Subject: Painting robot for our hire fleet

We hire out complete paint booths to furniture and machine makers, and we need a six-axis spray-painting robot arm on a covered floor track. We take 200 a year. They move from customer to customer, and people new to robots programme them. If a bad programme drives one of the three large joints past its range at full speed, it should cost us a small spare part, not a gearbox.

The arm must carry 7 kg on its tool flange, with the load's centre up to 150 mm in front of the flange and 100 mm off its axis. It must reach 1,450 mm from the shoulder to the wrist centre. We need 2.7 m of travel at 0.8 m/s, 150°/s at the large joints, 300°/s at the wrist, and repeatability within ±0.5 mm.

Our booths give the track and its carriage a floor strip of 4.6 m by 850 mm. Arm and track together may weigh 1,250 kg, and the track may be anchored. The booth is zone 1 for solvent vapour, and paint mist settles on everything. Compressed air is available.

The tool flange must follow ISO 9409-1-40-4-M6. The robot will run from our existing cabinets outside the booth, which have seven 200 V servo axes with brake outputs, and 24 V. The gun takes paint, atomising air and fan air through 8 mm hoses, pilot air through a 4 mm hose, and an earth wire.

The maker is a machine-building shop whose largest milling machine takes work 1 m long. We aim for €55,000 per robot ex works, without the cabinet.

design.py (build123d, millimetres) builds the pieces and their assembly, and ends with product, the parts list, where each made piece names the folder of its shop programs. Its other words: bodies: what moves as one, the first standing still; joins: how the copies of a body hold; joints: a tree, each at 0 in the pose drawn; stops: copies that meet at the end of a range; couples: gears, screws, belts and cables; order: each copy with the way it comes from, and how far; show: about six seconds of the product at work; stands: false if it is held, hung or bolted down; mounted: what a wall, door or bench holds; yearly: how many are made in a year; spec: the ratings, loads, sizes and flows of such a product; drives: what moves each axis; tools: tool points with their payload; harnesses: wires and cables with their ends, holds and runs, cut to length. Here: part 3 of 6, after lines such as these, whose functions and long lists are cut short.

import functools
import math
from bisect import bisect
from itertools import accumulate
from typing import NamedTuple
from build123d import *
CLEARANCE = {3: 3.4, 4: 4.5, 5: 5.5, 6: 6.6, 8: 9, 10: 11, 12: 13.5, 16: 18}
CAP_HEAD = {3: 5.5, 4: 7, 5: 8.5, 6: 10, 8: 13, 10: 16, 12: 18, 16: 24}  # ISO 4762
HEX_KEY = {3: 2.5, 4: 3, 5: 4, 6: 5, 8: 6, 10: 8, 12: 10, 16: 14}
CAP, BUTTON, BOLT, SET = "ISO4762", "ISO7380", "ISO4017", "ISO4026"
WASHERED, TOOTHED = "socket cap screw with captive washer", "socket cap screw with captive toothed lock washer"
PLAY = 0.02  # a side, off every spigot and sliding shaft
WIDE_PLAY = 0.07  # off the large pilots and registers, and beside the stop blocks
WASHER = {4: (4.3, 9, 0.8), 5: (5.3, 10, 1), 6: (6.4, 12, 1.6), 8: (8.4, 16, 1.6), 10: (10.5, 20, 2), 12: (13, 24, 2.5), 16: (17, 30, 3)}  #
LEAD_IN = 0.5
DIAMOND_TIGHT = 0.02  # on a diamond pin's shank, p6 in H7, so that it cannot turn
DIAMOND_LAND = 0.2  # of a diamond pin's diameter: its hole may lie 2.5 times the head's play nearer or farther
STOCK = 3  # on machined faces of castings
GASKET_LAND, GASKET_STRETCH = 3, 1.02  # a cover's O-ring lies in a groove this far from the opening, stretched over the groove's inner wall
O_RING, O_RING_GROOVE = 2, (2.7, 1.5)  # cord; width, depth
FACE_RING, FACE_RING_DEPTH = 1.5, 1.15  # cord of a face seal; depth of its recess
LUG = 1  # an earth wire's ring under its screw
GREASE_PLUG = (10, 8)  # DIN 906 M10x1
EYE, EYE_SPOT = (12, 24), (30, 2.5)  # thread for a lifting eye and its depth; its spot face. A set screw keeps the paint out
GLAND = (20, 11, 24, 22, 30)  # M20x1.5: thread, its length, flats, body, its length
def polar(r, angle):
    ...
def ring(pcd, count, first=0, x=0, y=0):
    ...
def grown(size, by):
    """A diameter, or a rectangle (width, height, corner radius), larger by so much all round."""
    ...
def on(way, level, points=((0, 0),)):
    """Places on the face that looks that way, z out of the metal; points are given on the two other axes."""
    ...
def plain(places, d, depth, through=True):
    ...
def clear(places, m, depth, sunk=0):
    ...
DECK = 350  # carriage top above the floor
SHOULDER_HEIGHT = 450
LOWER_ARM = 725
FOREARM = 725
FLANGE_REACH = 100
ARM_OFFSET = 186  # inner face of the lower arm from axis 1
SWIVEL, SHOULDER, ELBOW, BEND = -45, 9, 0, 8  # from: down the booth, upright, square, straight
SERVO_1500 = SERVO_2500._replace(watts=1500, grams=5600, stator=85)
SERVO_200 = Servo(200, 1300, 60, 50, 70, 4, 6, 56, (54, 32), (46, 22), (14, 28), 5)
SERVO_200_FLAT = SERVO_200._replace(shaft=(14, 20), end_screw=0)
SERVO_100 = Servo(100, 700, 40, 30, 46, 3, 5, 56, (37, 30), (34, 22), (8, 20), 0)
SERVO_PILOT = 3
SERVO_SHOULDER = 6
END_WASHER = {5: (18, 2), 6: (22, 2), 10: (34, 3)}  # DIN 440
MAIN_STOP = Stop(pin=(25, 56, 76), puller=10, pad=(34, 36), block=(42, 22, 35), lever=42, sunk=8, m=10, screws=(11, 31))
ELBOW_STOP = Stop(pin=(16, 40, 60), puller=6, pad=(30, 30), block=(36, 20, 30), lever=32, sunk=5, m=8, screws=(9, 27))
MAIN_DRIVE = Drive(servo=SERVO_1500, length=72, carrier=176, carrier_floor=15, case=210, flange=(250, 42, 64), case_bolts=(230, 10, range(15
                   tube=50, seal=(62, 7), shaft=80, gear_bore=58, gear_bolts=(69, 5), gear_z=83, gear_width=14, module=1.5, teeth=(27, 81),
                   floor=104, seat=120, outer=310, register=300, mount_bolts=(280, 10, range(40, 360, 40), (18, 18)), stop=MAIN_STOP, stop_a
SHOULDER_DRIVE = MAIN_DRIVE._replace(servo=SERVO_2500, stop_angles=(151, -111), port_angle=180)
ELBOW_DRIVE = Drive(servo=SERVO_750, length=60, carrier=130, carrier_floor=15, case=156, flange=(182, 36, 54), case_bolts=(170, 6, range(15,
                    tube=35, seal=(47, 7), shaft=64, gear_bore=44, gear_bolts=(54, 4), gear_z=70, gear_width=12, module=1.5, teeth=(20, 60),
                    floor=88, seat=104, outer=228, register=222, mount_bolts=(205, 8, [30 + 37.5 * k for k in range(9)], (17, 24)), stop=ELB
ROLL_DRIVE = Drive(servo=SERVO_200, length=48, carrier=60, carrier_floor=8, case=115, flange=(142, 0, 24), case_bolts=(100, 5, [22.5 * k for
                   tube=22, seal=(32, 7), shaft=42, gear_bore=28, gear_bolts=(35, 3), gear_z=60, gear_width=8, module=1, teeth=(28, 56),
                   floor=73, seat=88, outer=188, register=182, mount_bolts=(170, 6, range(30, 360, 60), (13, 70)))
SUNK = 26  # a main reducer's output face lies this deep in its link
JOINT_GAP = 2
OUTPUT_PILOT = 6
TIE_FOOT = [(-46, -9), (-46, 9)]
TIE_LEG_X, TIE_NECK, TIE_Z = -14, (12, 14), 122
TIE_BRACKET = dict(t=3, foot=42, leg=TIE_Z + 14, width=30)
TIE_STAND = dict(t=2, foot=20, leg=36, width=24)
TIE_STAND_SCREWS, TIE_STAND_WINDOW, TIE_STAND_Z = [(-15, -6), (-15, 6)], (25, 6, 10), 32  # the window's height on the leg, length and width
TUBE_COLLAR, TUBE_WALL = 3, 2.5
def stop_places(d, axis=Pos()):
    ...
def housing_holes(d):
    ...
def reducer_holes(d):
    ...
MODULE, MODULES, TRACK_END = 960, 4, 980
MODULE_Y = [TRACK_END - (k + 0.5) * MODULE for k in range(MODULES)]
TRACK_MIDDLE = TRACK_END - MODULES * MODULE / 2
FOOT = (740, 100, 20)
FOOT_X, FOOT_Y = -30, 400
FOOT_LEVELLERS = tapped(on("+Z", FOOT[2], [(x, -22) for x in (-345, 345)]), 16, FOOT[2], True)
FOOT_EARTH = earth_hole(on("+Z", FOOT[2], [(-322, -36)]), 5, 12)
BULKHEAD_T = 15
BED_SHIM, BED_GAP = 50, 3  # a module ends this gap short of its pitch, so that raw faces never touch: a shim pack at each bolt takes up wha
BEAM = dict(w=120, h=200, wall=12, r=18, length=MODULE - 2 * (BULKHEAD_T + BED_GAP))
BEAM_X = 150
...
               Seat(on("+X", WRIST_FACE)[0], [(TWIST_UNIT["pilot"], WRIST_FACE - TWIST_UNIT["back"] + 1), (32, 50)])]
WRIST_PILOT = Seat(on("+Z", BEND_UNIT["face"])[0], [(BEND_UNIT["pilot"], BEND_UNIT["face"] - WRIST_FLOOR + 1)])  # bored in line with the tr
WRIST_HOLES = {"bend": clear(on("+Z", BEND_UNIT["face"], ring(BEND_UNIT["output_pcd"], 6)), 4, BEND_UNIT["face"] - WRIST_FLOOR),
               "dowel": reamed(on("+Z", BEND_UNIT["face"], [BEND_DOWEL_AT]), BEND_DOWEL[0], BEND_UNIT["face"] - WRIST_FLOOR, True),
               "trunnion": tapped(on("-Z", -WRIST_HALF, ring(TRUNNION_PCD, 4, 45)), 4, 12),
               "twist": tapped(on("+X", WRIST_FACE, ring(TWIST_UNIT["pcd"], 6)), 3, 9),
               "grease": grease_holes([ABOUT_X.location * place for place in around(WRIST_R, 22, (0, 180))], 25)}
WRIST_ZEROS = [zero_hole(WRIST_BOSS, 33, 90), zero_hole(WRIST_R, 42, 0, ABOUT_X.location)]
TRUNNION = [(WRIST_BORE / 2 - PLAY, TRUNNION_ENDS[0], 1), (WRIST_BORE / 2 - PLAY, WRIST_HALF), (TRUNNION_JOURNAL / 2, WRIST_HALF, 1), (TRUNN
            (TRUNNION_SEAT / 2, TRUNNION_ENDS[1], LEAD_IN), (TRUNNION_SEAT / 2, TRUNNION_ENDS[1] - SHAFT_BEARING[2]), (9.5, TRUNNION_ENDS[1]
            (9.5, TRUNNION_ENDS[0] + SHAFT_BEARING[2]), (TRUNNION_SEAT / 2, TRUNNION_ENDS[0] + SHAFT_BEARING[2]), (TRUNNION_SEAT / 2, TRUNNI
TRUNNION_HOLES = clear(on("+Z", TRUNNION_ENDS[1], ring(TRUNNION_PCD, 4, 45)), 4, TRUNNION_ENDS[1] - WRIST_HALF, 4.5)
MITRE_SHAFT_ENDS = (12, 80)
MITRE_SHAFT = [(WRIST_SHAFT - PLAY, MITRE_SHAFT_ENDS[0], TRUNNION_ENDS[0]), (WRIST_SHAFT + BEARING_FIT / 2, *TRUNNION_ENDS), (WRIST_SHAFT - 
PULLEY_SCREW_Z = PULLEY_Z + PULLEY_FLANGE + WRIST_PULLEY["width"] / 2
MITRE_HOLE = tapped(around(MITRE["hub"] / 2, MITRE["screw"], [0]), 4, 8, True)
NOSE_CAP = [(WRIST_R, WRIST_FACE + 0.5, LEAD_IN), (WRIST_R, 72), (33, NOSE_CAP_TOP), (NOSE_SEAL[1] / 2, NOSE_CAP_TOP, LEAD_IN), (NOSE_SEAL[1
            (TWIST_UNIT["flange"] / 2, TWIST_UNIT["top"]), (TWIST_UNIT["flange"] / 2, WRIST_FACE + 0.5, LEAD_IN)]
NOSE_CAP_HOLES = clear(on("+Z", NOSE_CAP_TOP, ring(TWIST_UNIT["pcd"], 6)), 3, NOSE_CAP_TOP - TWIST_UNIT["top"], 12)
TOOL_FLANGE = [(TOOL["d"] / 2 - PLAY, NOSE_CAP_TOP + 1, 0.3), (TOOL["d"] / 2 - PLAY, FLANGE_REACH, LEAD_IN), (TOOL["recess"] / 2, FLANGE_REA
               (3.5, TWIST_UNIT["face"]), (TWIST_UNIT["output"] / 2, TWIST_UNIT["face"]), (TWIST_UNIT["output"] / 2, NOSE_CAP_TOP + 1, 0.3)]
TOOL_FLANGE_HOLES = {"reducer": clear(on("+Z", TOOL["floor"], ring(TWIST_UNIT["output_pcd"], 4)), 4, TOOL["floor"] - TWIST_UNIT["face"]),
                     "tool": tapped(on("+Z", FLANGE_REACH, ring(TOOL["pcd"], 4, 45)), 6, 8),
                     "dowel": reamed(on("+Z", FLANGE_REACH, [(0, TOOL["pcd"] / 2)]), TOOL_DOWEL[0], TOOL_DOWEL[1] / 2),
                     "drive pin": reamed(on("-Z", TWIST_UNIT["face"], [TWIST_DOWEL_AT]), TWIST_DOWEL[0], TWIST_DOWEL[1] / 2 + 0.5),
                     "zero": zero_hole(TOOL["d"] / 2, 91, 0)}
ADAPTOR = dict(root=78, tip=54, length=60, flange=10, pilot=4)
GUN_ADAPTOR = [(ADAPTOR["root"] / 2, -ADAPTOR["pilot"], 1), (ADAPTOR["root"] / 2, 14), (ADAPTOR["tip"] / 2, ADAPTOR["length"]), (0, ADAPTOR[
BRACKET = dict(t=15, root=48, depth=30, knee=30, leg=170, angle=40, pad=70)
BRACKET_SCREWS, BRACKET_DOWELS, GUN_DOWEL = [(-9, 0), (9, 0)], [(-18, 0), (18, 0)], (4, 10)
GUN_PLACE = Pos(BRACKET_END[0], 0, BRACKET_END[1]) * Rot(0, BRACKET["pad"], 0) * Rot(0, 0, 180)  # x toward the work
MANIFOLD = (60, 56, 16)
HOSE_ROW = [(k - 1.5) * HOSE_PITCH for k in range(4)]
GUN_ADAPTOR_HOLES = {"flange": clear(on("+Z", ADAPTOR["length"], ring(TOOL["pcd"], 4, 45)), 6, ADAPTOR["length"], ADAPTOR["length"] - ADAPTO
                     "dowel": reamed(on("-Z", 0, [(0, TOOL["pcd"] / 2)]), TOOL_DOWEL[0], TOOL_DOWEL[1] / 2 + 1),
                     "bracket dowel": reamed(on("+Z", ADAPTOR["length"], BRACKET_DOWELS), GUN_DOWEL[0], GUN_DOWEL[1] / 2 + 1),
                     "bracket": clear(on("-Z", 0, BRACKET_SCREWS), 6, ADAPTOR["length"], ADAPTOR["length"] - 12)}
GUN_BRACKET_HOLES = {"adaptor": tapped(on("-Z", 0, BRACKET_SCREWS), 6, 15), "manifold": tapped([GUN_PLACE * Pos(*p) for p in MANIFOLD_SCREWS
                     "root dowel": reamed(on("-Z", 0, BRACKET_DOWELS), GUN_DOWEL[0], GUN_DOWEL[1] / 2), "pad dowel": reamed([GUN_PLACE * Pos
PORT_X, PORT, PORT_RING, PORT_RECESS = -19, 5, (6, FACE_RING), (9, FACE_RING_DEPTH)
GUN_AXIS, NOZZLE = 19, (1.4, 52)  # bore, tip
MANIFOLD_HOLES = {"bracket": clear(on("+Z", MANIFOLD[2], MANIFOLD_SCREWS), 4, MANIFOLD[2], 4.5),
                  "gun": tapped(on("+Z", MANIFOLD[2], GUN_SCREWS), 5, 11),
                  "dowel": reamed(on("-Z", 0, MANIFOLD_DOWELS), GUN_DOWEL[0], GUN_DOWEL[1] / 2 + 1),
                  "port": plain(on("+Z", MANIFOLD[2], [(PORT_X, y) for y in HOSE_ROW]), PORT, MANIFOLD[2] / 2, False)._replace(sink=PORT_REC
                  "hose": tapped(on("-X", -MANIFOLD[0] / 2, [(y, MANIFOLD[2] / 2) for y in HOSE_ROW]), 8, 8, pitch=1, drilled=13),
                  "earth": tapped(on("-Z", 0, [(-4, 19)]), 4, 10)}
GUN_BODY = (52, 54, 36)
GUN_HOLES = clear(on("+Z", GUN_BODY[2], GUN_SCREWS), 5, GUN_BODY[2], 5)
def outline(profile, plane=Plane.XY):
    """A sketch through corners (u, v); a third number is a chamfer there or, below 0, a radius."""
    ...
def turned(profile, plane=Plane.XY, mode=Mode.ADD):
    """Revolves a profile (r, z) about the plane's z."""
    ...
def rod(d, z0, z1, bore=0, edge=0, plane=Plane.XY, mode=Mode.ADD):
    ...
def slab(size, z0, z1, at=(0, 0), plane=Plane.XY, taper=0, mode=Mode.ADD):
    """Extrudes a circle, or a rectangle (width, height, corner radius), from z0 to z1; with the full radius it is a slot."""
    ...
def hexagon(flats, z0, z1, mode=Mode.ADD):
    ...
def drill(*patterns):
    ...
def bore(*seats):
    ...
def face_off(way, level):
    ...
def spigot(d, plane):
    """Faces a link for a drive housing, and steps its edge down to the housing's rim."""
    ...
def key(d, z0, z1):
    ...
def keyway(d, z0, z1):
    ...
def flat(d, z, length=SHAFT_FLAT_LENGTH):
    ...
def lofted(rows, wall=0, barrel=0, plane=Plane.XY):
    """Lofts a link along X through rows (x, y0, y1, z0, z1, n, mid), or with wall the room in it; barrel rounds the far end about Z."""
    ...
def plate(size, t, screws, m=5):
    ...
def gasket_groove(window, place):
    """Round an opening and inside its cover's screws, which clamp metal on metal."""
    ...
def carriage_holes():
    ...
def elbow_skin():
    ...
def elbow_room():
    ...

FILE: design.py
def make_elbow_housing():
    with BuildPart() as part:
        add(elbow_skin())
        add(elbow_room(), mode=Mode.SUBTRACT)
        spigot(ELBOW_DRIVE, ELBOW_PLANE)
        slab(ELBOW_NOTCH, ELBOW_DRIVE.seat, ELBOW_DRIVE.seat + ELBOW_NOTCH_DEPTH, (ELBOW_DRIVE.offset, 0), ELBOW_PLANE, mode=Mode.SUBTRACT)
        spigot(ROLL_DRIVE, ROLL_PLANE)
        slab((240, 200, 100), 0, 2 * STOCK, (-2, 0), Plane(HATCH_SEAT), mode=Mode.SUBTRACT)
        face_off("-X", ELBOW_BACK)
        gasket_groove(BACK_WINDOW, BACK_SEAT)
        gasket_groove(HATCH, HATCH_SEAT)
        drill(*ELBOW_HOLES.values())
    return part.part


def make_hatch_plate():
    with BuildPart() as part:
        plate(HATCH_PLATE, BACK_PLATE_T, HATCH_SCREWS)
    return part.part


def make_back_plate():
    with BuildPart() as part:
        plate(BACK_PLATE, BACK_PLATE_T, BACK_SCREWS)
    return part.part


# ================================================================ forearm and wrist
def forearm_skin():
    with BuildPart() as part:
        lofted(FOREARM_BODY, barrel=FOREARM_BODY[-1][0])
        face_off("+Z", FORK_OUT + STOCK)
        face_off("-Z", -FORK_OUT - STOCK)
        turned([(0, FOREARM_ROOT - STOCK), (FOREARM_COLLAR / 2, FOREARM_ROOT - STOCK), (FOREARM_COLLAR / 2, FOREARM_ROOT + 16, -5), (50, FOREARM_ROOT + 28), (0, FOREARM_ROOT + 28)], Plane((0, 0, 0), (0, 0, 1), (1, 0, 0)))
    return part.part


def forearm_room():
    x0, x1, height, corner = FOREARM_WINDOW
    side = FORK_OUT + 2 * STOCK
    with BuildPart() as part:
        lofted(FOREARM_ROOM)
        slab((x1 - x0, height, corner), -side, side, ((x0 + x1) / 2, 0))
        rod(FOREARM_THROAT, FOREARM_ROOT - 2 * STOCK, FOREARM_ROOT + 30, plane=ABOUT_X)
    return part.part


def fork_gap():
    with BuildPart() as part:
        slab((2 * FORK_DEPTH, 2 * FORK_IN, 30), -100, 100, plane=Plane.XZ)
        rod(FORK_BORE - 2 * STOCK, -FORK_OUT - 2 * STOCK, FORK_OUT + 2 * STOCK)
    return part.part


def make_forearm():
    with BuildPart() as part:
        add(forearm_skin())
        add(forearm_room(), mode=Mode.SUBTRACT)
        add(fork_gap(), mode=Mode.SUBTRACT)
        with Locations((0, 0, FORK_OUT + 5), (0, 0, -FORK_OUT - 5)):
            Box(-2 * FOREARM_FLAT, 200, 10, mode=Mode.SUBTRACT)
        face_off("-X", FOREARM_ROOT)
        bore(*FOREARM_SEATS)
        drill(*FOREARM_HOLES.values(), *FOREARM_ZEROS)
    return part.part


def side_cover_skin():
    span, r, inner, h, wall = SIDE_COVER.values()
    with BuildPart() as part:
        slab((span + 2 * r + 1, 2 * r + 1, r + 0.5), -STOCK, h, SIDE_MIDDLE, taper=2)
        fillet(part.edges().group_by(Axis.Z)[-1], 16)
    return part.part


def side_cover_room():
    span, r, inner, h, wall = SIDE_COVER.values()
    with BuildPart() as part:
        slab((span + 2 * inner, 2 * inner, inner), -2 * STOCK, h - wall, SIDE_MIDDLE, taper=2)
        fillet(part.edges().group_by(Axis.Z)[-1], 6)
        for place in SIDE_COVER_HOLES["holder"].places:
            turned([(0, 0), (7.5, 0), (6.5, -15, -2), (0, -15)], Plane(place), Mode.SUBTRACT)
    return part.part


def make_side_cover():
    with BuildPart() as part:
        add(side_cover_skin())
        add(side_cover_room(), mode=Mode.SUBTRACT)
        face_off("-Z", 0)
        slab(SIDE_WINDOW, 0, SIDE_MOUTH, SIDE_MIDDLE, mode=Mode.SUBTRACT)
        gasket_groove(SIDE_GASKET, *on("-Z", 0, [SIDE_MIDDLE]))
        drill(*SIDE_COVER_HOLES.values())
    return part.part


def motor_plate(servo, *more_holes):
    """Its slots let the belt be tensioned."""
    with BuildPart() as part:
        with BuildSketch():
            RectangleRounded(servo.frame + 8, MOTOR_PLATE["width"], 3)
            Circle(servo.pilot / 2 + 0.15, mode=Mode.SUBTRACT)
            with Locations(*plate_screws(servo)):
                SlotCenterToCenter(MOTOR_PLATE["slot"], CLEARANCE[4], mode=Mode.SUBTRACT)
        extrude(amount=MOTOR_PLATE["t"])
        drill(plate_holes(servo), *more_holes)
    return part.part


def make_bend_motor_plate():
    return motor_plate(SERVO_200)


def make_twist_motor_plate():
    return motor_plate(SERVO_100, OUTLET_HOLE)


def pulley(teeth, width, bore, keyed=False, second_flange=False):
    r, top = pulley_radius(teeth), width + PULLEY_FLANGE
    bottom, tip = groove_centres(teeth)
    flank, rim = bottom + (tip - bottom).normalized() * GROOVE["r"], tip.normalized() * r
    with BuildSketch() as groove:
        with BuildLine():
            RadiusArc(flank, rim, -GROOVE["tip"])
            Polyline(rim, rim * 1.1, (1.1 * r, 0))
            mirror(about=Plane.XZ)
            ThreePointArc(flank, (r - GROOVE["depth"], 0), (flank.X, -flank.Y))
        make_face()
    with BuildPart() as part:
        turned(pulley_profile(teeth, width, bore))
        with BuildSketch(Plane.XY.offset(PULLEY_FLANGE)):
            with PolarLocations(0, teeth):
                add(groove.sketch)
        extrude(amount=width, dir=(0, 0, 1), mode=Mode.SUBTRACT)
        if second_flange:
            rod(2 * r + 5, top, top + PULLEY_FLANGE, bore, 0.3)
        if keyed:
            keyway(bore, 0, top + PULLEY_FLANGE)
        drill(pulley_hole(teeth, width, bore))
    return part.part


def make_wrist_pulley():
    return pulley(**WRIST_PULLEY, bore=WRIST_SHAFT)


def make_bend_pulley():
    return pulley(**WRIST_PULLEY, bore=SERVO_200_FLAT.shaft[0])


def wrist_skin():
    with BuildPart() as part:
        turned([(0, -WRIST_R), (WRIST_R, -WRIST_R + 1, -WRIST_R + 4), (WRIST_R, WRIST_FACE + STOCK), (0, WRIST_FACE + STOCK)], ABOUT_X)
        rod(2 * WRIST_BOSS, -WRIST_HALF - STOCK, WRIST_HALF + STOCK)
    return part.part


def wrist_room():
    side, r = WRIST_HALF + 2 * STOCK, WRIST_BORE / 2 - STOCK
    with BuildPart() as part:
        turned([(0, -side), (r, -side), (r, WRIST_FLOOR - STOCK, -3), (WRIST_CORE / 2, WRIST_FLOOR - STOCK), (WRIST_CORE / 2, side), (0, side)])
        rod(WRIST_SEATS[2].steps[1][0] - 2 * STOCK, 0, WRIST_FACE + 2 * STOCK, plane=ABOUT_X)
    return part.part


def make_wrist_body():
    with BuildPart() as part:
        add(wrist_skin())
        add(wrist_room(), mode=Mode.SUBTRACT)
        face_off("+Z", WRIST_HALF)
        face_off("-Z", -WRIST_HALF)
        face_off("+X", WRIST_FACE)
        bore(*WRIST_SEATS, WRIST_PILOT)
        drill(*WRIST_HOLES.values(), *WRIST_ZEROS)
    return part.part


def make_trunnion():
    with BuildPart() as part:
        turned(TRUNNION)
        drill(TRUNNION_HOLES)
    return part.part


def make_mitre_shaft():
    with BuildPart() as part:
        for step in MITRE_SHAFT:
            rod(*step)
        ends = part.edges().filter_by(GeomType.CIRCLE).sort_by(Axis.Z)
        chamfer([ends[0], ends[-1]], LEAD_IN)
        flat(WRIST_SHAFT, MITRE["screw"])
        flat(WRIST_SHAFT, PULLEY_SCREW_Z)
    return part.part


def make_nose_cap():
    with BuildPart() as part:
        turned(NOSE_CAP)
        drill(NOSE_CAP_HOLES)
    return part.part


def make_tool_flange():
    with BuildPart() as part:
        turned(TOOL_FLANGE)
        drill(*TOOL_FLANGE_HOLES.values())
    return part.part


def make_gun_adaptor():
    with BuildPart() as part:
        turned(GUN_ADAPTOR)
        drill(*GUN_ADAPTOR_HOLES.values())
    return part.part


def gun_bracket_blank():
    t, root, depth, knee, leg, slant, pad = BRACKET.values()
    inner, outer = ((GUN_PLACE * Pos(k * depth / 2 / polar(1, pad - slant)[0], 0, 1)).position for k in (-1, 1))
    mitre = root / 2 * math.tan(math.radians(slant / 2))
    with BuildPart() as part:
        extrude(outline([(-root / 2, -1), (root / 2, -1), (root / 2, knee - mitre, -30), (inner.X, inner.Z), (outer.X, outer.Z), (-root / 2, knee + mitre, -70)], Plane.XZ), t / 2, both=True)
    return part.part


def make_gun_bracket():
    with BuildPart() as part:
        add(gun_bracket_blank())
        face_off("-Z", 0)
        split(bisect_by=Plane(GUN_PLACE), keep=Keep.BOTTOM)
        drill(*GUN_BRACKET_HOLES.values())
    return part.part


def make_manifold():
    with BuildPart() as part:
        slab((*MANIFOLD[:2], 0), 0, MANIFOLD[2])
        for holes in MANIFOLD_HOLES.values():
            drill(holes)
    return part.part


# ================================================================ bought parts
@functools.cache
def make_screw(standard, m, length):
    t = WASHER[m][2] if standard in (WASHERED, TOOTHED) else 0
    with BuildPart() as part:
        turned([(0, t - length), (m / 2, t - length, min(0.12 * m, 0.6)), (m / 2, t), (0, t)])
        if t:
            rod(WASHER[m][1], 0, t)
        if standard in (CAP, WASHERED, TOOTHED):
            turned([(0, t), (CAP_HEAD[m] / 2, t), (CAP_HEAD[m] / 2, t + m, m / 10), (0, t + m)])
            hexagon(HEX_KEY[m], t + 0.45 * m, t + m, Mode.SUBTRACT)
        elif standard == BUTTON:
            r = 0.95 * m
            turned([(0, 0), (r, 0), (r, 0.08 * m), (0.8 * r, 0.38 * m, -0.6 * m), (0.4 * m, 0.55 * m), (0, 0.55 * m)])
            hexagon(HEX_KEY[m] - 1, 0.2 * m, m, Mode.SUBTRACT)
        elif standard == BOLT:
            hexagon(1.5 * m, 0, 0.625 * m)
        else:
            hexagon(m / 2, -0.4 * length, 0, Mode.SUBTRACT)
    return part.part


def make_nut(m, flats, height):
    with BuildPart() as part:
        hexagon(flats, 0, height)
        rod(m, 0, height, mode=Mode.SUBTRACT)
    return part.part


def make_ring(bore, outside, width, edge=0):
    """A washer, a bearing's ring or, without a bore, a dowel."""
    with BuildPart() as part:
        rod(outside, 0, width, bore, edge)
    return part.part


def make_diamond_pin(d, length, play, shank=None):
    """The second pin of a pair. Its round shank stands on z = 0; its head is relieved along x, and bears on two lands."""
    across, sunk = shank or (d, length / 2)
    seat, r, land = (across + DIAMOND_TIGHT) / 2, (d - play) / 2, DIAMOND_LAND * d / 2
    edge = math.sqrt(r * r - land * land)
    with BuildPart() as part:
        turned([(0, 0), (seat, 0, LEAD_IN), (seat, sunk), (r, sunk), (r, length, d / 8), (0, length)])
        for k in (-1, 1):
            relief = [(land, -d), (land, -edge), (d / 3, 0), (land, edge), (land, d), (d, d), (d, -d)]
            extrude(outline([(k * x, y) for x, y in relief], Plane.XY.offset(sunk)), length, dir=(0, 0, 1), mode=Mode.SUBTRACT)
    return part.part


def make_bed_shim(t):
    """The pack is drawn as one."""
    slot = WASHER[12][0]
    with BuildPart() as part:
        slab((BED_SHIM, BED_SHIM, 3), 0, t)
        slab((BED_SHIM + slot, slot, slot / 2), 0, t, (-BED_SHIM / 2, 0), mode=Mode.SUBTRACT)
    return part.part


def make_lip_seal(shaft, outside, width):
    r, big = shaft / 2 - 2 * PLAY, outside / 2
    with BuildPart() as part:
        turned([(r + 0.5, 0), (big, 0, 0.3), (big, width, 0.3), (big - 1.5, width), (big - 1.5, 1.5), (r + 1.8, 1.5), (r + 1.8, width - 1), (r, width - 1), (r, width - 2)])
    return part.part


def make_stator(s):
    with BuildPart() as part:
        slab((s.frame, s.frame, s.frame / 8), 0, s.flange)
        with BuildSketch(Plane.XY.offset(s.flange)):
            RegularPolygon(s.frame / 2 - 0.5, 8, major_radius=False, rotation=22.5)
        extrude(amount=s.stator - s.flange)
        rod(s.pilot - 2 * PLAY, -SERVO_PILOT, 1, edge=LEAD_IN)
        rod(s.shaft[0] + 4.1, -SERVO_PILOT, s.stator, mode=Mode.SUBTRACT)
        rod(s.frame / 2 + 1, s.flange + 6, s.stator, mode=Mode.SUBTRACT)
        drill(s.holes)
    return part.part


def make_rotor(s):
    d, length = s.shaft
    with BuildPart() as part:
        rod(d - PLAY, -length, 0, edge=LEAD_IN)
        rod(d + 4, -SERVO_SHOULDER, s.stator + s.brake[1] + s.encoder[1] / 2)
        rod(s.frame / 2, s.flange + 8, s.stator - 2)
        if s.end_screw:
            key(d, 2 - length, -SERVO_SHOULDER - 2)
            drill(s.end_hole)
        else:
            flat(d, 6 - length, 12)
    return part.part


def make_brake(s):
    _, mouth, z = s.power_socket
    with BuildPart() as part:
        rod(s.brake[0], s.stator, s.stator + s.brake[1], s.shaft[0] + 4.1, 1)
        slab((18, 10, 0), z - 7, z + 7, (0, mouth - 5))
    return part.part


def make_encoder(s):
    _, mouth, z = s.encoder_socket
    start = s.stator + s.brake[1]
    with BuildPart() as part:
        turned([(0, start), (s.encoder[0] / 2, start), (s.encoder[0] / 2, start + s.encoder[1], -4), (0, start + s.encoder[1])])
        slab((14, 10, 0), z - 5, z + 5, (0, mouth - 5))
        rod(s.shaft[0] + 5, start, z + 1, mode=Mode.SUBTRACT)
    return part.part


def make_reducer_case(d):
    with BuildPart() as part:
        if d is ROLL_DRIVE:
            rod(d.case - 2 * PLAY, d.flange[2] + 0.5, d.length, d.shaft + 0.1, LEAD_IN)
            rod(d.case - 10.1, d.carrier_floor + 0.1, d.length - 1, d.shaft + 0.1)
        else:
            rod(d.case - 2 * WIDE_PLAY, OUTPUT_PILOT + JOINT_GAP, d.length, d.carrier - 2 * WIDE_PLAY + 0.1, 1)
            rod(*d.flange, d.case - 10, LEAD_IN)
            rod(d.case - 10, d.length - 5, d.length, d.shaft + 0.1)
            drill(plain(on("+Z", d.length, ring(d.output_bolts[0], 12)), d.output_bolts[0] / 5, 5))  # its inside is open to the gear room
            rod(d.case, d.o_ring_z - O_RING_GROOVE[0] / 2, d.o_ring_z + O_RING_GROOVE[0] / 2, d.case - 2 * O_RING_GROOVE[1], mode=Mode.SUBTRACT)
        drill(reducer_holes(d)["case"])
    return part.part


def make_reducer_output(d):
    holes = reducer_holes(d)
    with BuildPart() as part:
        if d is ROLL_DRIVE:
            rod(*d.flange, edge=LEAD_IN)
            rod(d.carrier - 2 * PLAY, -4, 1, d.tube + 8, LEAD_IN)
            rod(d.case - 10, d.carrier_floor, d.length, mode=Mode.SUBTRACT)
        else:
            rod(d.carrier - 2 * WIDE_PLAY, 0, d.length - 5.1, edge=1)
            rod(d.shaft + 0.1, d.carrier_floor, d.length, mode=Mode.SUBTRACT)
            drill(holes["dowel"], holes["port"])
        rod(d.tube, 0, d.length, mode=Mode.SUBTRACT)
        rod(d.tube + 2 * TUBE_COLLAR + 1, -1, TUBE_COLLAR, mode=Mode.SUBTRACT)
        rod(d.tube + 1, 0, TUBE_COLLAR + LEAD_IN, mode=Mode.SUBTRACT)
        drill(holes["output"])
    return part.part


def make_reducer_input(d):
    with BuildPart() as part:
        rod(d.shaft, d.carrier_floor + 1, d.gear_z, d.gear_bore - 4)
        rod(d.gear_bore - 2 * PLAY, d.gear_z - 1, d.gear_z + 5, d.gear_bore - 4, LEAD_IN)
        drill(reducer_holes(d)["gear"])
    return part.part


def make_bend_case():
    with BuildPart() as part:
        rod(FORK_BORE - 2 * PLAY, FORK_IN + FORK_SEAL[2] + 1, FORK_OUT + 1, edge=LEAD_IN)
        rod(BEND_UNIT["flange"], FORK_OUT, BEND_UNIT["top"])
        rod(BEND_UNIT["output"] + 0.06, FORK_IN, FORK_OUT - 1, mode=Mode.SUBTRACT)
        rod(12.1, FORK_IN, BEND_UNIT["top"], mode=Mode.SUBTRACT)
        drill(BEND_UNIT_HOLES["case"])
    return part.part


def make_bend_output():
    with BuildPart() as part:
        rod(BEND_UNIT["output"] - 2 * PLAY, BEND_UNIT["face"], FORK_OUT - 1.1, edge=LEAD_IN)
        rod(BEND_UNIT["pilot"] - PLAY, BEND_UNIT["pilot_end"], BEND_UNIT["face"] + 1, edge=LEAD_IN)
        rod(50, 52, FORK_OUT, mode=Mode.SUBTRACT)
        rod(10, BEND_UNIT["pilot_end"], FORK_OUT, mode=Mode.SUBTRACT)  # it shares the wrist's grease
        drill(BEND_UNIT_HOLES["output"], BEND_UNIT_HOLES["dowel"])
    return part.part


def make_bend_input():
    with BuildPart() as part:
        rod(49.9, 52.5, 58.5)
        rod(12, 58, PULLEY_Z)
        rod(WRIST_SHAFT - PLAY, 58, MITRE_SHAFT_ENDS[1], edge=LEAD_IN)
        flat(WRIST_SHAFT, PULLEY_SCREW_Z)
    return part.part


def make_twist_case():
    with BuildPart() as part:
        rod(TWIST_UNIT["pilot"] - 2 * PLAY, TWIST_UNIT["back"], WRIST_FACE + 1, edge=LEAD_IN)
        rod(TWIST_UNIT["flange"] - 2 * PLAY, WRIST_FACE, TWIST_UNIT["top"], edge=LEAD_IN)
        rod(NOSE_SEAL[1] - 1, WRIST_FACE, 79)
        rod(TWIST_UNIT["output"] + 0.06, 62, 79, mode=Mode.SUBTRACT)
        rod(11.1, TWIST_UNIT["back"], 62, mode=Mode.SUBTRACT)
        drill(TWIST_UNIT_HOLES["case"])
    return part.part


def make_twist_output():
    with BuildPart() as part:
        rod(TWIST_UNIT["output"] - 2 * PLAY, 62.1, TWIST_UNIT["face"], edge=LEAD_IN)
        rod(41, 62, 72, mode=Mode.SUBTRACT)
        drill(TWIST_UNIT_HOLES["output"], TWIST_UNIT_HOLES["dowel"])
    return part.part


def make_twist_input():
    with BuildPart() as part:
        rod(40.9, 62.5, 71)
        rod(11, MITRE["back"], 63)
        rod(WRIST_SHAFT - PLAY, MITRE_SHAFT_ENDS[0], 30, edge=LEAD_IN)
        flat(WRIST_SHAFT, MITRE["screw"])
    return part.part


def make_mitre_gear():
    """Its pitch cone has its tip at the origin; flanks of three facets."""
    module, teeth, back, hub, face, _ = MITRE.values()
    cone = module * teeth / 2 * math.sqrt(2)
    toe = 1 - face / cone
    root = Vector(cone - 1.25 * module, cone + 1.25 * module) / math.sqrt(2)
    flank = [(0.98, -1.5), (0.94, -0.7), (0.72, 0), (0.3, 1)]
    with BuildPart() as tooth:
        loft([outline([(k * u * module * f, v * module * f) for k in (1, -1) for u, v in flank[::k]], Plane(Vector(1, 0, 1).normalized() * cone * f, (0, -1, 0), (1, 0, 1))) for f in (1, toe)])
    with BuildPart() as part:
        turned([(WRIST_SHAFT / 2, root.Y * toe + 0.5), (root.X * toe - 0.5, root.Y * toe + 0.5), (root.X * toe, root.Y * toe), (root.X, root.Y), (hub / 2, root.Y + 1), (hub / 2, back, LEAD_IN), (WRIST_SHAFT / 2, back, LEAD_IN)])
        with PolarLocations(0, teeth):
            add(tooth.part)
        drill(MITRE_HOLE)
    return part.part


def make_belt(span, teeth, width):
    """Its back only; the teeth lie in the pulleys' grooves."""
    with BuildPart() as part:
        with BuildSketch():
            SlotCenterToCenter(span, 2 * (pulley_radius(teeth) + BELT_BACK))
            SlotCenterToCenter(span, 2 * pulley_radius(teeth), mode=Mode.SUBTRACT)
        extrude(amount=math.ceil(width - 2))
    return part.part


def make_rail():
    w, h = RAIL[0] / 2, RAIL[2]
    half = [(w, 0), (w, 7), (w - 3, 10), (w - 3, 14), (w, 17), (w, h - 2), (w - 2, h)]
    with BuildPart() as part:
        extrude(outline(half + [(-x, z) for x, z in half[::-1]], Plane.XZ), RAIL[1] / 2, both=True)
        drill(RAIL_HOLES)
    return part.part


def make_guide_block():
    w, h = RAIL[0] / 2 + 0.03, RAIL[2] + 0.03
    half = [(w, 0), (w, 7), (w - 3, 10), (w - 3, 14), (w, 17), (w, h)]
    with BuildPart() as part:
        slab((*BLOCK[:2], 2), 5.5, BLOCK[2])
        extrude(outline(half + [(-x, z) for x, z in half[::-1]], Plane.XZ), BLOCK[1], both=True, mode=Mode.SUBTRACT)
        drill(BLOCK_HOLES, plain(on("+Z", BLOCK[2], [(0, -BLOCK_PORT), (0, BLOCK_PORT)]), 3, 6, False))
    return part.part


def make_rack():
    """Its pitch line lies on the y axis. It comes in lengths that butt together, and is drawn as one."""
    pitch, slope = math.pi * RACK_MODULE, math.tan(math.radians(20))
    tip, root = -RACK_MODULE, 1.25 * RACK_MODULE
    teeth = [(x, (k + 0.5) * pitch + side * (pitch / 4 + x * slope)) for k in range(RACK_TEETH) for x, side in ((root, -1), (tip, -1), (tip, 1), (root, 1))]
    with BuildPart() as part:
        extrude(Face(Wire.make_polygon([(RACK_BACK, 0), (root, 0), *teeth, (root, RACK_LENGTH), (RACK_BACK, RACK_LENGTH)])), RACK_WIDTH, dir=(0, 0, 1))
        drill(*RACK_HOLES.values())
    return part.part


def make_gearbox_case():
    with BuildPart() as part:
        slab((GEARBOX["frame"], GEARBOX["frame"], 6), -12, 0)
        rod(GEARBOX["body"], -GEARBOX["length"], -1, edge=2)
        rod(GEARBOX["pilot"] - 2 * PLAY, -1, 6, edge=LEAD_IN)
        rod(35.1, -GEARBOX["length"], 6, mode=Mode.SUBTRACT)
        drill(GEARBOX_HOLES, GEARBOX_GUARD_HOLES)
    return part.part


def make_gearbox_input():
    d = SERVO_1500.shaft[0]
    with BuildPart() as part:
        rod(35, -30, 6)
        rod(d - PLAY, 0, GEARBOX["input"], edge=LEAD_IN)
        key(d, 14, GEARBOX["input"] - 2)
    return part.part


def make_gearbox_output():
    tip, shoulder = TRACK_PINION_Z + 1 - DECK, TRACK_PINION_Z + TRACK_PINION["length"] - DECK
    with BuildPart() as part:
        rod(35, shoulder, -30.1)
        rod(TRACK_PINION["bore"] - PLAY, tip, -40, edge=LEAD_IN)
        key(TRACK_PINION["bore"], tip + 2, shoulder - 2)
        drill(GEARBOX_END_HOLE)
    return part.part


def make_buffer(d, height, m, stud):
    with BuildPart() as part:
        turned([(0, -stud), (m / 2, -stud, LEAD_IN), (m / 2, 0), (d / 2, 0), (d / 2, height, -3), (0, height)])
    return part.part


def make_stop_pad(stop):
    top = stop.pin[2] - 2
    with BuildPart() as part:
        rod(stop.pad[0], top - stop.pad[1], top, stop.pad_bore, 1)
    return part.part


def make_chain_end():
    w, h, wall, link = CHAIN.values()
    with BuildPart() as part:
        slab((w, h, 3), -link / 2, link / 2, (0, h / 2), Plane.XZ)
        slab((w - 2 * wall, h - 2 * wall, 2), -link / 2, link / 2, (0, h / 2), Plane.XZ, mode=Mode.SUBTRACT)
        for x, y in CHAIN_SCREWS:
            slab((14, 26, 3), 0, 4, (x, y + 3))
        for y, z in zip(CHAIN_TIES, (wall - CHAIN_SHELF, h - wall)):
            with Locations((0, y - 8, z)), GridLocations(CHAIN_COMB[1], 0, 6, 1):
                Box(CHAIN_COMB[0], -y, CHAIN_SHELF, align=(Align.CENTER, Align.MIN, Align.MIN))
        drill(clear(on("+Z", 4, CHAIN_SCREWS), 5, 4))
    return part.part


def energy_chain(path, links):
    """The path starts along y. The side plates of the links are one band."""
    w, h, wall, link = CHAIN.values()
    with BuildPart() as part:
        with BuildSketch(Plane(path @ 0, (1, 0, 0), (0, 1, 0))):
            Rectangle(w, h)
            for x, y, width in CHAIN_ROOMS.values():
                with Locations((x, y)):
                    Rectangle(width, CHAIN_TIER, mode=Mode.SUBTRACT)
        sweep(path=path)
        with Locations(*[Plane(path @ t, (1, 0, 0), path % t) for t in ((k + 0.5) / links for k in range(links))]):
            Box(w - 2 * wall, h + 10, 0.6 * link, mode=Mode.SUBTRACT)
    return part.part


def make_energy_chain_run():
    return energy_chain(Edge.make_line((0, 0, 0), (0, CHAIN_LYING * CHAIN["link"], 0)), CHAIN_LYING)


def make_energy_chain_loop():
    upper = CHAIN_FIXED_Y + CHAIN_LYING * CHAIN["link"] - CHAIN_MOVING_Y
    lower = (CHAIN_LOOP * CHAIN["link"] - math.pi * CHAIN_R - upper) / 2
    with BuildLine(Plane.YZ) as path:
        Line((0, 0), (lower, 0))
        CenterArc((lower, CHAIN_R), CHAIN_R, -90, 180)
        Line((lower, 2 * CHAIN_R), (-upper, 2 * CHAIN_R))
    return energy_chain(path.wire(), CHAIN_LOOP)


def make_conduit_holder(bore, outside, length, flare):
    """The conduit runs along x."""
    axis, half = Plane((0, 0, HOLDER["height"]), (0, 1, 0), (1, 0, 0)), length / 2
    with BuildPart() as part:
        slab((HOLDER["width"], HOLDER["span"] + 14, 5), 0, HOLDER["foot"])
        slab((HOLDER["width"] - 6, 22, 4), 0, HOLDER["height"])
        rod(outside, -half, half, edge=2, plane=axis)
        turned([(0, -half), (bore / 2 + flare, -half), (bore / 2, 2 * flare - half), (bore / 2, half - 2 * flare), (bore / 2 + flare, half), (0, half)], axis, Mode.SUBTRACT)
        drill(HOLDER_HOLES)
    return part.part

def make_fitting(m, stud, flats, d, length, bore=0):
    """Anything that screws in by a hexagon: push-in fitting, gland, nipple, breather."""
    with BuildPart() as part:
        rod(m, -stud, 1, edge=0.3)
        hexagon(flats, 0, 6)
        rod(d, 5, length, edge=0.5)
        if bore:
            rod(bore, -stud, length, mode=Mode.SUBTRACT)
    return part.part


def make_purge_monitor():
    """The air leaves by its bore; its head swivels, to point the socket."""
    stud, d, length, bore = MONITOR.values()
    with BuildPart() as part:
        add(make_fitting(GLAND[0], stud, 27, d, length, bore))
        rod(12, d / 2 - 3, MONITOR_SOCKET[0], edge=LEAD_IN, plane=Plane((0, 0, MONITOR_SOCKET[2]), z_dir=(1, 0, 0)))
    return part.part


def make_lubricator():
    """Its nozzle's brush, which wipes the pinion's teeth, is left off."""
    with BuildPart() as part:
        add(make_fitting(GREASE_PLUG[0], 11, 14, 12, 14))
        turned([(0, 12), (6, 12), (18, 24), (18, 90, -4), (0, 90)])
    return part.part


def make_cell_holder():
    with BuildPart() as part:
        rod(CELL_HOLDER[0], -CELL_HOLDER[1], 0, edge=1)
        rod(FRONT_PLATE_HOLES["cell"].d, -FRONT_PLATE_T, 1, edge=0.3)
        hexagon(24, 0, CELL_CAP_THREAD.depth)
        rod(CELL[0] + 0.3, -CELL[1], 0, mode=Mode.SUBTRACT)
        drill(CELL_CAP_THREAD)
    return part.part


def make_cell_cap():
    with BuildPart() as part:
        rod(CELL[0] / 2, -CELL_CAP_THREAD.depth, 0)
        rod(CELL_CAP_THREAD.d, 1 - CELL_CAP_THREAD.depth, 1, edge=0.3)
        rod(22, 0, 5, edge=LEAD_IN)
        slab((22, 2.5, 0), 3, 5, mode=Mode.SUBTRACT)  # for a coin
    return part.part


def make_cell():
    with BuildPart() as part:
        rod(CELL[0], 1 - CELL[1], 0, edge=0.3)
        rod(5.5, -CELL[1], 0)
    return part.part


def make_spacer():
    with BuildPart() as part:
        rod(3, -4.5, 0)
        hexagon(5.5, 0, BOARD_SPACER)
        rod(3, 2, BOARD_SPACER, mode=Mode.SUBTRACT)
    return part.part


def make_o_ring(bore, cord):
    with BuildPart() as part:
        Torus((bore + cord) / 2, cord / 2)
    return part.part


def make_gasket(window):
    """An O-ring as it lies in its groove. Drawn round: the cover squeezes it by a quarter."""
    middle = grown(window, GASKET_LAND + O_RING / 2)
    if not isinstance(middle, tuple):
        return make_o_ring(middle - O_RING, O_RING)
    with BuildSketch() as course:
        if math.isclose(2 * middle[2], middle[1]):
            SlotOverall(*middle[:2])
        else:
            RectangleRounded(*middle)
    path = course.wire()
    with BuildPart() as part:
        with BuildSketch(Plane(path @ 0, z_dir=path % 0)):
            Circle(O_RING / 2)
        sweep(path=path)
    return part.part


def make_case_o_ring(d):
    """Drawn round: the housing squeezes it by a quarter."""
    return make_o_ring(d.case - O_RING_GROOVE[1] - O_RING, O_RING)


def make_gun():
    """With its needle drawn back."""
    axis = Plane((0, 0, GUN_AXIS), (0, 1, 0), (1, 0, 0))
    with BuildPart() as part:
        slab((*GUN_BODY[:2], 4), 0, GUN_BODY[2])
        chamfer(part.edges().group_by(Axis.Z)[-1], 2)
        turned([(0, -66), (9, -66, 1), (9, -54, 1), (5, -54), (5, -50), (16, -50, -4), (16, 0), (13, 0), (13, 32), (18, 32, 1), (18, 46, 1), (14, 46), (13, 50), (2, 50), (1.2, NOZZLE[1]), (0, NOZZLE[1])], axis)  # knob, piston, ring, air cap, nozzle
        for k in (-1, 1):
            slab((6, 8, 1), 48, 60, (k * 10, 0), axis, taper=4)  # horns of the fan air
        drill(GUN_HOLES)
        paint, *air, pilot = HOSE_ROW
        drill(plain(on("-Z", 0, [(PORT_X, y) for y in (paint, pilot)]), PORT, GUN_AXIS + 2, False), plain(on("-Z", 0, [(PORT_X, y) for y in air]), PORT, GUN_AXIS - 4, False))
        drill(plain(on("-Y", paint, [(PORT_X, GUN_AXIS)]), 3, 2 - paint), plain(on("-X", PORT_X, [(y, GUN_AXIS - 7) for y in air]), 4, 50 - PORT_X))
        turned([(0, PORT_X), (1.25, PORT_X), (1.25, 48), (NOZZLE[0] / 2, 50), (NOZZLE[0] / 2, NOZZLE[1]), (0, NOZZLE[1])], axis, Mode.SUBTRACT)
    return part.part


# ================================================================ places
OVER = Rot(180, 0, 0)
ON_CARRIAGE = Pos(0, 0, DECK)
ON_TURRET = ON_CARRIAGE * Pos(0, 0, SHOULDER_HEIGHT) * Rot(0, 0, 90 + SWIVEL)
ON_LOWER = ON_TURRET * Rot(0, SHOULDER, 0)
ON_ARM = ON_LOWER * Plane((0, -ARM_OFFSET, 0), (0, 0, 1), (0, -1, 0)).location
ON_ELBOW = ON_LOWER * Pos(0, 0, LOWER_ARM) * Rot(0, -ELBOW, 0)
ON_FOREARM = ON_ELBOW * Plane((FOREARM, 0, 0), (1, 0, 0), (0, 1, 0)).location
ON_WRIST = ON_FOREARM * Rot(0, 0, BEND)
ON_TWIST = ON_WRIST * ABOUT_X.location
ON_FLANGE = ON_TWIST * Pos(0, 0, FLANGE_REACH)
ON_ADAPTOR = ON_FLANGE * Pos(0, 0, ADAPTOR["length"])
ON_MANIFOLD = ON_ADAPTOR * GUN_PLACE
ON_GUN = ON_MANIFOLD * Pos(0, 0, MANIFOLD[2])
AXIS_1, AXIS_2, AXIS_3, AXIS_4 = ON_TURRET * SWIVEL_PLANE.location, ON_TURRET * SHOULDER_PLANE.location, ON_ELBOW * ELBOW_PLANE.location, ON_ELBOW * ROLL_PLANE.location
OUTPUT_1, OUTPUT_2, OUTPUT_3 = ON_CARRIAGE * Pos(0, 0, BASE_DECK), ON_ARM * Pos(0, 0, SUNK) * OVER, ON_ARM * Pos(LOWER_ARM, 0, SUNK) * OVER


def motor_place(axis, d, turn):
    return axis * Pos(d.offset, 0, d.seat) * Rot(0, 0, turn)


def rotor_place(axis, d):
    """Turned so that a gap of the pinion faces the centre gear."""
    return motor_place(axis, d, 0 if d.teeth[0] % 2 else 180 / d.teeth[0])


def pinion_place(axis, d):
    return rotor_place(axis, d) * Pos(0, 0, -SERVO_SHOULDER - d.pinion_length)


def washer_place(axis, d):
    return pinion_place(axis, d) * Pos(0, 0, -END_WASHER[d.servo.end_screw][1])


MOTOR_1, MOTOR_2, MOTOR_3, MOTOR_4 = motor_place(AXIS_1, MAIN_DRIVE, 90), motor_place(AXIS_2, SHOULDER_DRIVE, 90), motor_place(AXIS_3, ELBOW_DRIVE, 180), motor_place(AXIS_4, ROLL_DRIVE, 0)
MOTOR_5 = ON_FOREARM * Pos(-BEND_SPAN, 0, FORK_OUT) * OVER * Rot(0, 0, 90)
MOTOR_6 = ON_FOREARM * Pos(-TWIST_SPAN, 0, -FORK_OUT) * Rot(0, 0, -90)
PLATE_5, PLATE_6 = ON_FOREARM * Pos(-BEND_SPAN, 0, FORK_OUT), ON_FOREARM * OVER * Pos(-TWIST_SPAN, 0, FORK_OUT)
OUTLET_AT = PLATE_6 * OUTLET_HOLE.places[0]
MOTOR_PULLEY = Pos(0, 0, FORK_OUT - PULLEY_Z - WRIST_PULLEY["width"] - 2 * PULLEY_FLANGE + 1)
WRIST_PULLEYS = [ON_FOREARM * Pos(0, 0, PULLEY_Z), ON_WRIST * OVER * Pos(0, 0, PULLEY_Z), MOTOR_6 * MOTOR_PULLEY]
WRIST_BELT_Z = PULLEY_Z + PULLEY_FLANGE + 0.5
MITRES = [ON_WRIST * OVER, ON_TWIST * Rot(0, 0, 180 / MITRE["teeth"])]
FORK_SIDES = [ON_FOREARM * Pos(0, 0, FORK_OUT), ON_FOREARM * OVER * Pos(0, 0, FORK_OUT)]
SUPPORT_AT = ON_FOREARM * OVER * Pos(0, 0, FORK_OUT - SUPPORT_BEARING[2])
SHAFT_BEARINGS = [ON_WRIST * OVER * Pos(0, 0, z) for z in (TRUNNION_ENDS[0], TRUNNION_ENDS[1] - SHAFT_BEARING[2])]
IN_COVER, UNDER_COVER = Pos(0, 0, O_RING_GROOVE[1] / 2), Pos(0, 0, -O_RING_GROOVE[1] / 2)  # a gasket, by where its groove is
IN_RECESS = Pos(0, 0, -FACE_RING_DEPTH / 2)
DOME_AT = ON_TURRET * on("+Y", DOME_SEAM)[0]
SHOULDER_CAP_AT, ELBOW_CAP_AT = (ON_ARM * Pos(x, 0, ARM_WIDTH) for x, hub, d in ARM_HUBS)
BACK_AT, HATCH_AT = ON_ELBOW * BACK_SEAT, ON_ELBOW * HATCH_SEAT
GASKETS = {"Case": CASE_WINDOW, "Bottom": BASE_OPENING, "Front": ARCH_WINDOW, "Entry": ENTRY_WINDOW, "Dome": DOME_WINDOW, "Shoulder": cap_window(ARM_HUBS[0][1]), "Elbow": cap_window(ARM_HUBS[1][1]),
           "Back": BACK_WINDOW, "Hatch": HATCH, "Side": SIDE_GASKET}
ON_FRONT = ON_CARRIAGE * FRONT_SEAT
CELL_HOLDERS = [ON_FRONT * place for place in FRONT_PLATE_HOLES["cell"].places]
ON_BOARD = ON_FRONT * Pos(*BOARD_AT, -BOARD_SPACER) * OVER
BOTTOM_AT = ON_CARRIAGE * BOTTOM_SEAT
ON_PLUG_BRACKET = ON_CARRIAGE * PLUG_BRACKET_AT
ENTRY_AT = ON_CARRIAGE * ENTRY_SEAT
INLET_AT = ENTRY_AT * ENTRY_PLATE_HOLES["purge"].places[0]
MAIN_BLOCKS, ELBOW_BLOCKS = stop_places(MAIN_DRIVE, AXIS_1) + stop_places(SHOULDER_DRIVE, AXIS_2), stop_places(ELBOW_DRIVE, AXIS_3)
TIE_BRACKETS = [AXIS_1 * Pos(TIE_LEG_X, 0, MAIN_DRIVE.seat), AXIS_3 * Pos(TIE_LEG_X, 0, ELBOW_DRIVE.seat)]
TIE_STANDS = [ON_CARRIAGE * BASE_TIE_AT, *[ON_ARM * place for place in ARM_TIES], ON_FOREARM * FOREARM_TIE_AT, *[ON_CARRIAGE * place for place in (*DRIVE_TIES, TRUNK_TIE_AT)]]
ON_BELT_CASE = ON_CARRIAGE * Pos(0, 0, DRIVE_PLATE_T)
MOTOR_0 = ON_BELT_CASE * Pos(TRACK_MOTOR_X, TRACK_MOTOR_Y, BELT_CASE_H) * Rot(0, 0, 180)
CASE_AT = ON_BELT_CASE * CASE_SEAT
GEARBOX_AT = ON_CARRIAGE * Pos(GEARBOX_X, TRACK_MOTOR_Y, 0)
TRACK_PULLEYS = [MOTOR_0 * Pos(0, 0, -BELT_CASE_SEAT.steps[-1][1]) * OVER, GEARBOX_AT * Pos(0, 0, DRIVE_PLATE_T + 5)]  # the gearbox's has its one flange under the belt
GUARD_AT = GEARBOX_AT * Pos(0, 0, -GEARBOX["length"])
GUARD_PLATE_AT = GUARD_AT * Pos(0, 0, -GUARD["h"]) * OVER
TRACK_PINION_AT = Pos(GEARBOX_X, TRACK_MOTOR_Y, TRACK_PINION_Z)
POST_AT = ON_BELT_CASE * Pos(POST_X, POST_Y, 0) * Rot(0, 0, -90)
HOLDERS = [POST_AT * Plane((-POST["t"], 0, POST_HOLDER_Z), (0, *polar(1, 90 - POST_LEAN)), (-1, 0, 0)).location, FORK_SIDES[1] * COVER_HOLDER]
GUIDES = [ON_ARM * p for p in on("+Y", ARM_PAD_Y, [(x, ARM_MID) for x in ARM_PADS])]
CHAIN_ENDS = [Pos(CHAIN_X, CHAIN_FIXED_Y, FOOT[2] + COVER_T), ON_BELT_CASE * Pos(CHAIN_X, CHAIN_MOVING_Y, 0)]
CHAIN_AT = CHAIN_ENDS[0] * Pos(0, CHAIN["link"] / 2, CHAIN["h"] / 2)
SIDES = [Rot(0, 0, 0), Rot(0, 0, 180)]
FEET = [Pos(FOOT_X, y + k * FOOT_Y, 0) for y in MODULE_Y for k in (1, -1)]
BEAMS = [Pos(0, y, FOOT[2]) * side * Pos(BEAM_X, 0, 0) for y in MODULE_Y for side in SIDES]
BULKHEADS = [Pos(0, y, 0) * side * Pos(0, MODULE / 2 - BED_GAP, 0) * Rot(90, 0, 0) for y in MODULE_Y for side in SIDES]
END_PLATES = [BULKHEADS[k] * Pos(0, 0, -END_PLATE[2] - BED_GAP) for k in (0, -1)]
BED_SHIMS, END_SHIMS = ([place * Pos(x, y) * SIDES[x < 0] * OVER for place in places for x, y in sorted(BULKHEAD_BOLTS)] for places in (BULKHEADS[1:-1:2], (BULKHEADS[0], BULKHEADS[-1])))
CARRIERS = [place * Pos(0, 0, BULKHEAD_T) for place in BULKHEADS]
RAILS = [Pos(k * RAIL_X, TRACK_MIDDLE, BED_TOP) for k in (1, -1)]
RACK_AT = Pos(RACK_X, RACK_START, BED_TOP)
SHOES = [Pos(0, CARRIAGE_Y, SHOE_Z) * side * Pos(SHOE_X, 0, 0) for side in SIDES]
TOP_COVERS = [Pos(0, y, COVER_TOP) * OVER for y in MODULE_Y]
SKIRTS = [Pos(SKIRT_X, y, BED_TOP + COVER_T) * OVER for y in MODULE_Y]
RACK_COVERS = [Pos(RACK_X + RACK_BACK, y, BED_TOP + RACK_WIDTH) for y in MODULE_Y]
RACK_SKIRTS = [Pos(-BEAM_X - BEAM["w"] / 2, y, RACK_SKIRT_TOP) * OVER for y in MODULE_Y]
BED_EARTH_AT, BASE_EARTH_AT, ARM_EARTH_AT = FEET[5] * FOOT_EARTH.seats[0], ON_CARRIAGE * BASE_HOLES["earth"].seats[0], ON_ARM * ARM_EARTH.seats[0]
GUN_EARTH_AT = ON_MANIFOLD * MANIFOLD_HOLES["earth"].seats[0]
TROUGHS = [Pos(CHAIN_X, y, FOOT[2]) for y in MODULE_Y[:3]]


def seated(holes, *frames):
    return [frame * seat for frame in frames for seat in holes.seats]


def above(z, points, *frames):
    return [frame * Pos(*p, z) for frame in frames for p in points]


BASE_GLANDS, CASE_GLANDS, CASE_FEED_AT = seated(ENTRY_PLATE_HOLES["gland"], ENTRY_AT), seated(CASE_HOLES["gland"], CASE_AT), *seated(CASE_HOLES["feed"], CASE_AT)
MONITORS = [ON_FRONT * FRONT_PLATE_HOLES["monitor"].places[0] * Rot(0, 0, 180), *seated(CASE_HOLES["monitor"], CASE_AT)]
HOSE_FITTINGS = seated(MANIFOLD_HOLES["hose"], ON_MANIFOLD)
BASE_PINS = above(-BASE_DOWEL_SUNK, BASE_DOWELS, ON_CARRIAGE)
GUN_PINS = [seat * Pos(0, 0, -GUN_DOWEL[1] / 2) for pair in ("root dowel", "pad dowel") for seat in seated(GUN_BRACKET_HOLES[pair], ON_ADAPTOR)]
NIPPLES = seated(SHOE_HOLES["nipple"], *SHOES)
STOP_PINS = seated(BASE_HOLES["stop"], ON_CARRIAGE) + seated(ARM_HOLES["shoulder stop"], ON_ARM) + seated(ARM_HOLES["elbow stop"], ON_ARM)
GREASE_PLUGS = [seat * Pos(0, 0, GREASE_PLUG[0] - holes.depth)
                for frame, holes in [*[(axis, housing_holes(d)["grease"]) for axis, d in ((AXIS_1, MAIN_DRIVE), (AXIS_2, SHOULDER_DRIVE), (AXIS_3, ELBOW_DRIVE), (AXIS_4, ROLL_DRIVE))],
                                     (ON_WRIST, WRIST_HOLES["grease"]), (ON_CARRIAGE, BASE_GREASE), *[(ON_ARM, inlet) for inlet in ARM_GREASE]]
                for seat in seated(holes, frame)]
GREASE_PORTS = [ON_CARRIAGE * BASE_HOLES["port"].places[0], *[ON_ARM * hub_holes(*hub)["port"].places[0] for hub in ARM_HUBS]]

# Cap screws are class 12.9. Those that bear on cast aluminium and carry the arm have washers, and get the torque of class 8.8: under 140 MPa on the seat.
# All but the earth and levelling screws go in with medium thread locker, which also seals those that reach a purged or greased room.
SCREWS = {  # standard, thread, length, the body that they ride on, places
    "Levelling screw": (BOLT, 16, 35, "track", [seat * Pos(0, 0, 15) for seat in seated(FOOT_LEVELLERS, *FEET)]),
    "Bed bolt": (CAP, 12, 55, "track", above(BULKHEAD_T, BULKHEAD_BOLTS, *BULKHEADS[1:-1:2])),
    "End plate bolt": (CAP, 12, 30, "track", above(BULKHEAD_T, BULKHEAD_BOLTS, BULKHEADS[0], BULKHEADS[-1])),
    "Rail screw": (CAP, 6, 22, "track", seated(RAIL_HOLES, *RAILS)),
    "Rack screw": (CAP, 8, 30, "track", seated(RACK_HOLES["bed"], RACK_AT)),
    "Rack cover screw": (BUTTON, 5, 10, "track", above(RACK_COVER["t"], RACK_COVER_HOLES, *RACK_COVERS)),
    "Rack skirt screw": (BUTTON, 5, 10, "track", seated(RACK_SKIRT_HOLES, *RACK_SKIRTS)),
    "Carrier screw": (CAP, 8, 20, "track", above(CARRIER_T, CARRIER_SCREWS, *CARRIERS)),
    "Skirt screw": (BUTTON, 5, 10, "track", [place * OVER for place in above(0, SKIRT_SCREWS, *SKIRTS)]),
    "Top cover screw": (BUTTON, 5, 10, "track", [place * OVER for place in above(0, COVER_SCREWS, *TOP_COVERS)]),
    "Trough screw": (BUTTON, 5, 10, "track", above(COVER_T, TROUGH_SCREWS, *TROUGHS)),
    "Fixed chain screw": (CAP, 5, 12, "track", above(4, CHAIN_SCREWS, CHAIN_ENDS[0])),
    "Bed earth screw": (TOOTHED, 5, 12, "track", above(LUG, [(0, 0)], BED_EARTH_AT)),
    "Moving chain screw": (CAP, 5, 12, "carriage", above(4, CHAIN_SCREWS, CHAIN_ENDS[1])),
    "Block screw": (CAP, 6, 25, "carriage", seated(SHOE_HOLES["block"], *SHOES)),
    "Carriage screw": (CAP, 10, 75, "carriage", seated(carriage_holes()["cheek"], ON_CARRIAGE)),
    "Drive plate screw": (WASHERED, 8, 25, "carriage", seated(DRIVE_PLATE_HOLES["carriage"], ON_CARRIAGE)),
    "Gearbox screw": (CAP, 6, 16, "carriage", seated(DRIVE_PLATE_HOLES["gearbox"], ON_CARRIAGE)),
    "Track pinion screw": (CAP, 10, 20, "track pinion", [TRACK_PINION_AT * Pos(0, 0, -END_WASHER[10][1]) * OVER]),
    "Guard screw": (CAP, 5, 14, "carriage", above(GUARD["lid"], GUARD_SCREWS, GUARD_AT * OVER)),
    "Guard plate screw": (CAP, 4, 10, "carriage", above(GUARD["plate"], GUARD_PLATE_SCREWS, GUARD_PLATE_AT)),
    "Belt case screw": (WASHERED, 6, 50, "carriage", above(BELT_CASE_H, BELT_CASE_SCREWS, ON_BELT_CASE)),
    "Belt lid screw": (CAP, 4, 10, "carriage", above(BELT_CASE_H + BELT_LID_T, BELT_LID_SCREWS, ON_BELT_CASE)),
    "Track motor screw": (CAP, 6, 20, "carriage", seated(SERVO_1500.holes, MOTOR_0)),
    "Motor case screw": (CAP, 5, 16, "carriage", seated(CASE_HOLES["flange"], CASE_AT)),
    "Post screw": (CAP, 6, 16, "carriage", above(POST["t"], POST_SCREWS, POST_AT)),
    "Base bolt": (CAP, 16, 45, "carriage", above(WASHER[16][2], [(0, 0)], *seated(BASE_HOLES["foot"], ON_CARRIAGE))),
    "Base earth screw": (TOOTHED, 5, 12, "carriage", above(LUG, [(0, 0)], BASE_EARTH_AT)),
    "Bottom plate screw": (BUTTON, 5, 12, "carriage", above(BOTTOM_PLATE[1], BOTTOM_SCREWS, BOTTOM_AT)),
    "Plug bracket screw": (CAP, 4, 6, "carriage", above(PLUG_BRACKET["t"], PLUG_BRACKET_SCREWS, ON_PLUG_BRACKET)),
    "Front plate screw": (BUTTON, 5, 14, "carriage", above(FRONT_PLATE_T, FRONT_SCREWS, ON_FRONT)),
    "Entry plate screw": (CAP, 5, 14, "carriage", above(ENTRY_PLATE_T, ENTRY_SCREWS, ENTRY_AT)),
    "Base tie screw": (CAP, 4, 10, "carriage", above(TIE_STAND["t"], TIE_STAND_SCREWS, TIE_STANDS[0])),
    "Drive tie screw": (CAP, 4, 10, "carriage", above(TIE_STAND["t"], TIE_STAND_SCREWS, *TIE_STANDS[4:6])),
    "Trunk tie screw": (CAP, 4, 6, "carriage", above(TIE_STAND["t"], TIE_STAND_SCREWS, TIE_STANDS[6])),
    "Board screw": (CAP, 3, 6, "carriage", above(BOARD[2], BOARD_SCREWS, ON_BOARD)),
    "Swivel output screw": (CAP, 12, 45, "carriage", seated(BASE_HOLES["reducer"], ON_CARRIAGE)),
    "Dome screw": (CAP, 6, 18, "turret", seated(DOME_HOLES, DOME_AT)),
    "Eye plug": (SET, EYE[0], 12, "turret", seated(TURRET_EYES, ON_TURRET) + seated(housing_holes(SHOULDER_DRIVE)["eye"], AXIS_2)),
    "Swivel bracket screw": (CAP, 5, 12, "turret", above(MAIN_DRIVE.seat + TIE_BRACKET["t"], TIE_FOOT, AXIS_1)),
    "Shoulder output screw": (WASHERED, 12, 35, "lower arm", seated(hub_holes(*ARM_HUBS[0])["reducer"], ON_ARM)),
    "Elbow output screw": (WASHERED, 10, 35, "lower arm", seated(hub_holes(*ARM_HUBS[1])["reducer"], ON_ARM)),
    "Arm earth screw": (TOOTHED, 4, 10, "lower arm", above(LUG, [(0, 0)], ARM_EARTH_AT)),
    "Arm boss screw": (BUTTON, 5, 8, "lower arm", seated(ARM_BOSS_HOLES, ON_ARM)),
    "Arm tie screw": (CAP, 4, 10, "lower arm", above(TIE_STAND["t"], TIE_STAND_SCREWS, *TIE_STANDS[1:3])),
    "Forearm tie screw": (CAP, 4, 10, "forearm", [place * OVER for place in above(0, TIE_STAND_SCREWS, TIE_STANDS[3])]),
    "Main stop screw": (CAP, 10, 40, "turret", seated(MAIN_STOP.holes, *MAIN_BLOCKS)),
    "Elbow stop screw": (CAP, 8, 35, "elbow", seated(ELBOW_STOP.holes, *ELBOW_BLOCKS)),
    "Hub cap screw": (CAP, 5, 16, "lower arm", seated(cap_holes(ARM_HUBS[0][1]), SHOULDER_CAP_AT) + seated(cap_holes(ARM_HUBS[1][1]), ELBOW_CAP_AT)),
    "Hatch screw": (BUTTON, 5, 14, "elbow", above(BACK_PLATE_T, HATCH_SCREWS, HATCH_AT)),
    "Elbow bracket screw": (CAP, 5, 12, "elbow", above(ELBOW_DRIVE.seat + TIE_BRACKET["t"], TIE_FOOT, AXIS_3)),
    "Back plate screw": (CAP, 5, 14, "elbow", above(BACK_PLATE_T, BACK_SCREWS, BACK_AT)),
    "Roll output screw": (CAP, 5, 35, "forearm", seated(reducer_holes(ROLL_DRIVE)["output"], AXIS_4)),
    "Roll case screw": (WASHERED, 5, 45, "elbow", seated(housing_holes(ROLL_DRIVE)["case"], AXIS_4)),
